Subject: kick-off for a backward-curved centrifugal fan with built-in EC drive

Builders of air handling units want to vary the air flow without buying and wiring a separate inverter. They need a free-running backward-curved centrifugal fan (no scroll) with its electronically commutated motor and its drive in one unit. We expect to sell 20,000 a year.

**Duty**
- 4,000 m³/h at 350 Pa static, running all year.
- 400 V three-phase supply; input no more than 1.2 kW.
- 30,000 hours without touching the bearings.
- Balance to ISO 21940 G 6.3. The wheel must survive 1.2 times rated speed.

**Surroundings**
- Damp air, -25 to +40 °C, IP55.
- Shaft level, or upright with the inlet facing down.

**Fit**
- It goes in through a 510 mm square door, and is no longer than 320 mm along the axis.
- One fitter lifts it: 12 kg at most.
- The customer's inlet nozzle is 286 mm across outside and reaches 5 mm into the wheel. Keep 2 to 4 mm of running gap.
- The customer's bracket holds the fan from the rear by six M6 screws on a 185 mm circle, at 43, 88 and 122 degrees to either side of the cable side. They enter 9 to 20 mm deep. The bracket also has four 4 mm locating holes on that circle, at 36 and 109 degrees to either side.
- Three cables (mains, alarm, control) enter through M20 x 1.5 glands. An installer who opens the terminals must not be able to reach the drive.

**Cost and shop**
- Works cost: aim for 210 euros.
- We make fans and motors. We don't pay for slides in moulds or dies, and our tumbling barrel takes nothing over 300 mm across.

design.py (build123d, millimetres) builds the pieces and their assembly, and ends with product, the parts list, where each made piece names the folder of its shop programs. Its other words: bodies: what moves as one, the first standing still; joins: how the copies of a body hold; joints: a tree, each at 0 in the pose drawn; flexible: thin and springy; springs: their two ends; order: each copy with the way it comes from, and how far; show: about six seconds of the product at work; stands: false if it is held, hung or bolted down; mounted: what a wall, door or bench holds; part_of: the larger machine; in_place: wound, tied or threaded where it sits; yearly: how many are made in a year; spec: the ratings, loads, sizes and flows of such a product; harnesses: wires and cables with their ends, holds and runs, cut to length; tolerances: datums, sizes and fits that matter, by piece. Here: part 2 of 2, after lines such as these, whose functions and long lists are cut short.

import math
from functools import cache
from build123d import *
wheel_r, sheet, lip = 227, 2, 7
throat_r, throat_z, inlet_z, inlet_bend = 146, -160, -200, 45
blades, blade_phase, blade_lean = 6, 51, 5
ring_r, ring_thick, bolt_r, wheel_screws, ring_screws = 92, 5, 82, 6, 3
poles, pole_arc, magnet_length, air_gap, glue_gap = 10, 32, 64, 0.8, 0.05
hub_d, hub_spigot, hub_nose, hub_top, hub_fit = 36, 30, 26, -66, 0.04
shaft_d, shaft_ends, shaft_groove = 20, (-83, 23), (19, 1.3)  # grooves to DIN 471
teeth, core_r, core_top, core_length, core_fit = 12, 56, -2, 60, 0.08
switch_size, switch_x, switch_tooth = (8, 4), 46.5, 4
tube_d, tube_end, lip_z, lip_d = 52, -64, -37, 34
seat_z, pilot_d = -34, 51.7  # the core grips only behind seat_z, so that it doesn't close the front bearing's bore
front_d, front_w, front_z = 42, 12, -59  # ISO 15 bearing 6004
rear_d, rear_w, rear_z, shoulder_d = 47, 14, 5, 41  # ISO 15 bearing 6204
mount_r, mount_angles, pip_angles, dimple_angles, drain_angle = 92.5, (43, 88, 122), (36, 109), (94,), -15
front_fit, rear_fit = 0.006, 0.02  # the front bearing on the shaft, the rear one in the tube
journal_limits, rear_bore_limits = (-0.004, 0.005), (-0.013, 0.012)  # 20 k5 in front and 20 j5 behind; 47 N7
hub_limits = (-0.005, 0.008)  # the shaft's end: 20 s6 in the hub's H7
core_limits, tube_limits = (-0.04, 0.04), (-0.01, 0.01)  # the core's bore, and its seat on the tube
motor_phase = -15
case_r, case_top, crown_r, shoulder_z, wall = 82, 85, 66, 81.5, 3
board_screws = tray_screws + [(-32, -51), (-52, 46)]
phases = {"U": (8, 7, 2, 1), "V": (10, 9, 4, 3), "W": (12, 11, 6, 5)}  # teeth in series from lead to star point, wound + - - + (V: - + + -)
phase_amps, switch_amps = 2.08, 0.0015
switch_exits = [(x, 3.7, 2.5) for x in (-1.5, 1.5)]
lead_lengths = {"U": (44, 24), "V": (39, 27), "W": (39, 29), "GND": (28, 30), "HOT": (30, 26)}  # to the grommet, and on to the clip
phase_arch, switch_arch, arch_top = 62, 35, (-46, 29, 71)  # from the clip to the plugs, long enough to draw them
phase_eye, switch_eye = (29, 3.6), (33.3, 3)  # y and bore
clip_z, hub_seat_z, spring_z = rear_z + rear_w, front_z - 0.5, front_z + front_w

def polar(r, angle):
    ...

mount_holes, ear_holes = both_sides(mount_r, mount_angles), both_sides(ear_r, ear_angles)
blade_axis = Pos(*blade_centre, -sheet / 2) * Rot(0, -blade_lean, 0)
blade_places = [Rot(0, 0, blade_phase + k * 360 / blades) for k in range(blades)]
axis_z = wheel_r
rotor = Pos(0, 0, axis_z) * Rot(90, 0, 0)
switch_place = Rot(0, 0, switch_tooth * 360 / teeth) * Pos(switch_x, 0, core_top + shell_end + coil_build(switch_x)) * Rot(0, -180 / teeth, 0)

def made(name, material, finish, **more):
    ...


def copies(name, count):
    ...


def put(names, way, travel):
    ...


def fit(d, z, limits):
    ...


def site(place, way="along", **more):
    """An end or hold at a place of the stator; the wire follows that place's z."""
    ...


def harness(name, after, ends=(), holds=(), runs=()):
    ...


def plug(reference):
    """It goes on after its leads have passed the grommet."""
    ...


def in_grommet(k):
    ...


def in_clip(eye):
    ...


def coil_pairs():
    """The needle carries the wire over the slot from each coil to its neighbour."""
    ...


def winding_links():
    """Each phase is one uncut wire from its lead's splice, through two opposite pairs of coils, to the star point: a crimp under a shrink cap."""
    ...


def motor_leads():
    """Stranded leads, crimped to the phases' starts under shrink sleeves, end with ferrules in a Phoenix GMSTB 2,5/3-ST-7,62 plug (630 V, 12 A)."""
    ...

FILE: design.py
def switch_leads():
    """The thermal switch's own leads end in a JST XHP-2. They carry 15 V between them, but lie at the link's minus, so they are insulated for mains."""
    arch = {"via": ["clip", switch_arch, "J6"], "cover": "twisted"}
    loom = harness("Thermal switch leads", "Grommet-1", plug("J6"), in_clip(switch_eye), [arch])
    for k, net in enumerate(("GND", "HOT")):
        start, grommet, (inside, outside) = f"{net} lead", f"{net} grommet", lead_lengths[net]
        loom["ends"][start] = site(switch_place * Pos(switch_exits[k]) * Rot(-75, 0, 0), "out", on="Thermal switch-1", by="lead")
        loom["holds"][grommet] = in_grommet(len(phases) + k)
        loom["runs"] += [[start, inside, grommet, outside, "clip"]]
        loom["wires"] += [[net, f"{start}.1", f"J6.{k + 1}", "AWG22 silicone 600 V white", switch_amps]]
    return loom


rear, front = [0, -1, 0], [0, 1, 0]

product = {
    "name": "EC backward-curved centrifugal fan, 450 mm",
    "yearly": 20000,
    "pieces": {
        **made("Back plate", "aluminium 5083-O", "aluminium"),
        **made("Cover plate", "aluminium 5083-O", "aluminium"),
        **made("Blade", "aluminium 5083-O", "aluminium", set=True),  # the tabs melt into the heads; 5356 filler, as much again, fills the slots and roots
        **made("Bell", "steel DC01", "black paint"),
        **made("Rotor flange", "mild steel S235", "black paint"),
        **made("Hub", "structural steel S355", "black paint"),
        **made("Shaft", "steel C45", "steel"),
        **made("Magnet", "ceramic ferrite magnet", "dark grey plastic"),
        **made("Cooling ring", "PA6-GF30", "black plastic"),
        **made("Stator flange", "aluminium A380", "cast aluminium"),
        **made("Core", "electrical steel M400-50A", "green paint"),
        **made("Insulator", "PA6-GF30 V0", "white plastic"),
        **made("Slot wedge", "pultruded GRP", "#d8cfa0 plastic"),
        **made("Coil", "copper winding", "copper"),
        **made("Connection ring", "PA6-GF30 V0", "white plastic"),
        **made("Grommet", "silicone", "black rubber"),
        **made("Lead clip", "PA6 V0", "black plastic"),
        **made("Housing", "aluminium A380", "cast aluminium"),
        **made("Terminal lid", "aluminium A380", "cast aluminium"),
        **made("Lid gasket", "foam", "black rubber"),  # closed-cell EPDM
        **made("Terminal tray", "PA6-GF30 V0", "black plastic"),
        **made("Liner", "polyester film", "white plastic"),
        **made("Board", "FR4", "green plastic"),
        "Power module": {"bought": "three-phase IGBT power module 1200 V 5 A with drivers and thermistor, DIP 36 x 23", "material": "epoxy", "finish": "black plastic", "grams": 7},
        "Thermal switch": {"bought": "winding thermal switch 150 C 250 V, normally closed, insulated, 8 x 4, with AWG22 600 V silicone leads", "material": "epoxy", "finish": "white plastic", "grams": 1},
        "Front bearing outer ring": {"bought": "BEARING 6004"},  # 6004-2RS C3
        "Front bearing inner ring": {"bought": "BEARING 6004"},
        "Rear bearing outer ring": {"bought": "BEARING 6204"},  # 6204-2RS C3
        "Rear bearing inner ring": {"bought": "BEARING 6204"},
        "Wave spring": {"bought": "crest-to-crest wave spring 40 x 35 x 0.6, 4 turns, free height 16, 150 N at 10", "material": "spring steel", "finish": "blackened steel", "flexible": True},
        "Bore circlip": {"bought": "circlip DIN 472 47 x 1.75", "material": "spring steel", "finish": "blackened steel", "flexible": True},
        "Shaft circlip": {"bought": "circlip DIN 471 20 x 1.2", "material": "spring steel", "finish": "blackened steel", "flexible": True},
        "Wide balance clip": {"bought": "fan balance clip 2 g", "material": "spring steel", "finish": "blackened steel", "flexible": True},
        "Narrow balance clip": {"bought": "fan balance clip 1 g", "material": "spring steel", "finish": "blackened steel", "flexible": True},
        "Housing seal": {"bought": "ORING 160x2.5", "material": "rubber EPDM"},
        "Cable gland": {"bought": "cable gland M20 x 1.5 IP68 with sealing ring and blanking plug", "material": "PA6", "finish": "black plastic", "grams": 10,
                        "threads": [{"male": True, "d": 20, "pitch": 1.5, "from": [0, 0, 0], "to": [0, 0, -8]}]},
        "Module screw": {"bought": "ISO7045 M3x8"},
        "Board screw": {"bought": "ISO7045 M4x10"},
        "Earth washer": {"bought": "ISO7089 M4"},
        "Earth spring washer": {"bought": "DIN137 M4"},
        "Earth screw": {"bought": "ISO7045 M4x8"},
        "Housing screw": {"bought": "ISO7045 M4x12"},
        "Lid screw": {"bought": "ISO7045 M4x16"},
        "Ring screw": {"bought": "ISO7045 M4x8"},
        "Wheel screw": {"bought": "ISO7045 M5x8"},
    },
    "bodies": {
        "stator": ["Stator flange-1"],
        "rotor": ["Bell-1", "Hub-1", "Rotor flange-1", "Shaft-1", "Cooling ring-1", "Shaft circlip-1", "Shaft circlip-2", "Front bearing inner ring-1", "Rear bearing inner ring-1", "Back plate-1", "Cover plate-1",
                  "Wide balance clip-1", "Narrow balance clip-1", *copies("Magnet", poles), *copies("Ring screw", ring_screws), *copies("Blade", blades), *copies("Wheel screw", wheel_screws)],
    },
    "joins": [
        *[[name, "Back plate-1", "weld"] for name in copies("Blade", blades)],  # TIG with 5356 filler, at the tabs' heads
        *[[name, "Cover plate-1", "weld"] for name in copies("Blade", blades)],  # TIG with 5356 filler, over the tabs
        ["Hub-1", "Bell-1", "weld"],  # MAG, from outside
        ["Rotor flange-1", "Bell-1", "weld"],  # MAG, on the side of the mouth
        ["Shaft-1", "Hub-1", "press"],
        *[[name, "Bell-1", "glue"] for name in copies("Magnet", poles)],
        ["Front bearing inner ring-1", "Shaft-1", "press"],  # k5
        ["Rear bearing inner ring-1", "Shaft-1", "press"],  # j5, so that the front bearing passes over it
        ["Rear bearing outer ring-1", "Stator flange-1", "press"],  # N7: the locating bearing; the front one floats in H7
        *[[name, "Shaft-1", "snap"] for name in copies("Shaft circlip", 2)],
        ["Bore circlip-1", "Stator flange-1", "snap"],
        ["Core-1", "Stator flange-1", "press"],  # and keyed
        # The wound core is dipped in varnish
        *[[name, "Insulator-1", "glue"] for name in copies("Coil", teeth) + copies("Slot wedge", teeth) + ["Connection ring-1"]],
        ["Thermal switch-1", f"Coil-{switch_tooth + 1}", "glue"],
        ["Power module-1", "Board-1", "solder"],
        ["Liner-1", "Stator flange-1", "glue"],  # self-adhesive
        ["Lid gasket-1", "Terminal lid-1", "glue"],  # self-adhesive
        # Thread-locking patches, DIN 267-27
        *[[name, "Rotor flange-1", "glue"] for name in copies("Wheel screw", wheel_screws) + copies("Ring screw", ring_screws)],
        *[[name, "Stator flange-1", "glue"] for name in copies("Housing screw", len(ear_holes)) + copies("Board screw", len(board_screws)) + copies("Module screw", 2)],
        ["Wide balance clip-1", "Back plate-1", "clamp"],
        ["Narrow balance clip-1", "Back plate-1", "clamp"],
    ],
    "tolerances": {
        "Core": {"features": [fit(tube_d - core_fit, 0, core_limits)]},
        "Stator flange": {"features": [fit(tube_d, (seat_z + core_top) / 2, tube_limits), fit(rear_d - rear_fit, rear_z + rear_w / 2, rear_bore_limits)]},
        "Shaft": {"features": [fit(shaft_d + hub_fit, hub_top, hub_limits), fit(shaft_d + front_fit, front_z + front_w / 2, journal_limits), fit(shaft_d, rear_z + rear_w / 2, journal_limits)]},
    },
    "joints": [{"name": "spin", "type": "hinge", "on": "stator", "moves": "rotor", "at": [0, 0, axis_z], "axis": rear}],
    "springs": [{"copy": "Wave spring-1", "from": ["stator", [0, -lip_z, axis_z]], "to": ["stator", [0, -spring_z, axis_z]]}],
    "harnesses": [coil_pairs(), winding_links(), motor_leads(), switch_leads()],
    "order": [
        {"group": "wheel", "steps": [
            {"put": ["Back plate-1"]}, *[put([name], list(-(rotor * place * blade_axis).z_axis.direction), 20) for name, place in zip(copies("Blade", blades), blade_places)],
            put(["Cover plate-1"], front, 80)]},
        {"group": "rotor", "steps": [
            {"put": ["Bell-1"]}, put(["Hub-1"], rear, 110), put(["Rotor flange-1"], front, 90), put(["Shaft-1"], rear, 110), put(copies("Magnet", poles), rear, 90),
            put(["Cooling ring-1"], rear, 30), put(copies("Ring screw", ring_screws), rear, 30),
            put(["Front bearing outer ring-1", "Front bearing inner ring-1"], rear, 90), put(["Shaft circlip-2"], rear, 25)]},
        {"group": "wound core", "steps": [
            {"put": ["Core-1"]}, put(["Insulator-1"], rear, 15), put(["Insulator-2"], front, 15),
            {"put": copies("Coil", teeth), "in_place": "wound"}, put(copies("Slot wedge", teeth), front, 85),
            put(["Connection ring-1"], rear, 15), put(["Thermal switch-1"], rear, 15), put(["Grommet-1"], rear, 15)]},
        {"group": "lid", "steps": [{"put": ["Terminal lid-1"]}, put(["Lid gasket-1"], front, 10)]},
        {"group": "electronics", "steps": [{"put": ["Board-1"]}, put(["Power module-1"], front, 15)]},
        {"put": ["Stator flange-1"]},
        put(["@wound core"], front, 80),
        put(["Wave spring-1"], front, 45),
        put(["Rear bearing outer ring-1", "Rear bearing inner ring-1"], rear, 35),
        put(["Bore circlip-1"], rear, 20),
        put(["@rotor"], front, 110),
        put(["Shaft circlip-1"], rear, 20),
        put(["Liner-1"], rear, 20),
        put(["@electronics"], rear, 20),
        put(["Terminal tray-1"], rear, 45),
        put(["Lead clip-1"], rear, 45),
        put(copies("Module screw", 2) + copies("Board screw", len(board_screws)), rear, 25),
        put(["Earth washer-1"], rear, 15),
        put(["Earth spring washer-1"], rear, 15),
        put(["Earth screw-1"], rear, 15),
        put(["Housing seal-1"], rear, 25),
        put(["Housing-1"], rear, 60),
        put(copies("Housing screw", len(ear_holes)), rear, 70),
        put(copies("Cable gland", 3), [polar(1, motor_phase)[0], 0, polar(1, motor_phase)[1]], 40),
        put(["@lid"], rear, 20),
        put(copies("Lid screw", 4), rear, 25),
        put(["@wheel"], front, 100),
        put(copies("Wheel screw", wheel_screws), front, 200),
        put(["Wide balance clip-1", "Narrow balance clip-1"], rear, 15),
    ],
    "show": [{"move": {"spin": 180}, "seconds": 1.5}, {"move": {"spin": 1440}, "seconds": 4.5, "steady": True}],
    "stands": False,
    "mounted": ["Stator flange-1"],  # six M6, screwed in 9 to 20 deep; shaft level or wheel below
    "part_of": "air handling unit",
    "spec": {
        "volts": 400, "watts": 1000, "ip": 55,
        "size": [2 * wheel_r, case_top - inlet_z, 2 * wheel_r],
        "mates": [["Housing-1", "M20x1.5"], ["Stator flange-1", f"PCD {2 * mount_r:g}"]],
        "loads": [{"joint": "spin", "newton_metres": 5.4}, {"on": "Back plate-1", "newtons": 60, "way": front}],
        "flows": [{"of": "air", "bar": 0.007, "in": [0, -throat_z, axis_z], "out": [-17, 70, axis_z + 200], "bore": 60}],
    },
}
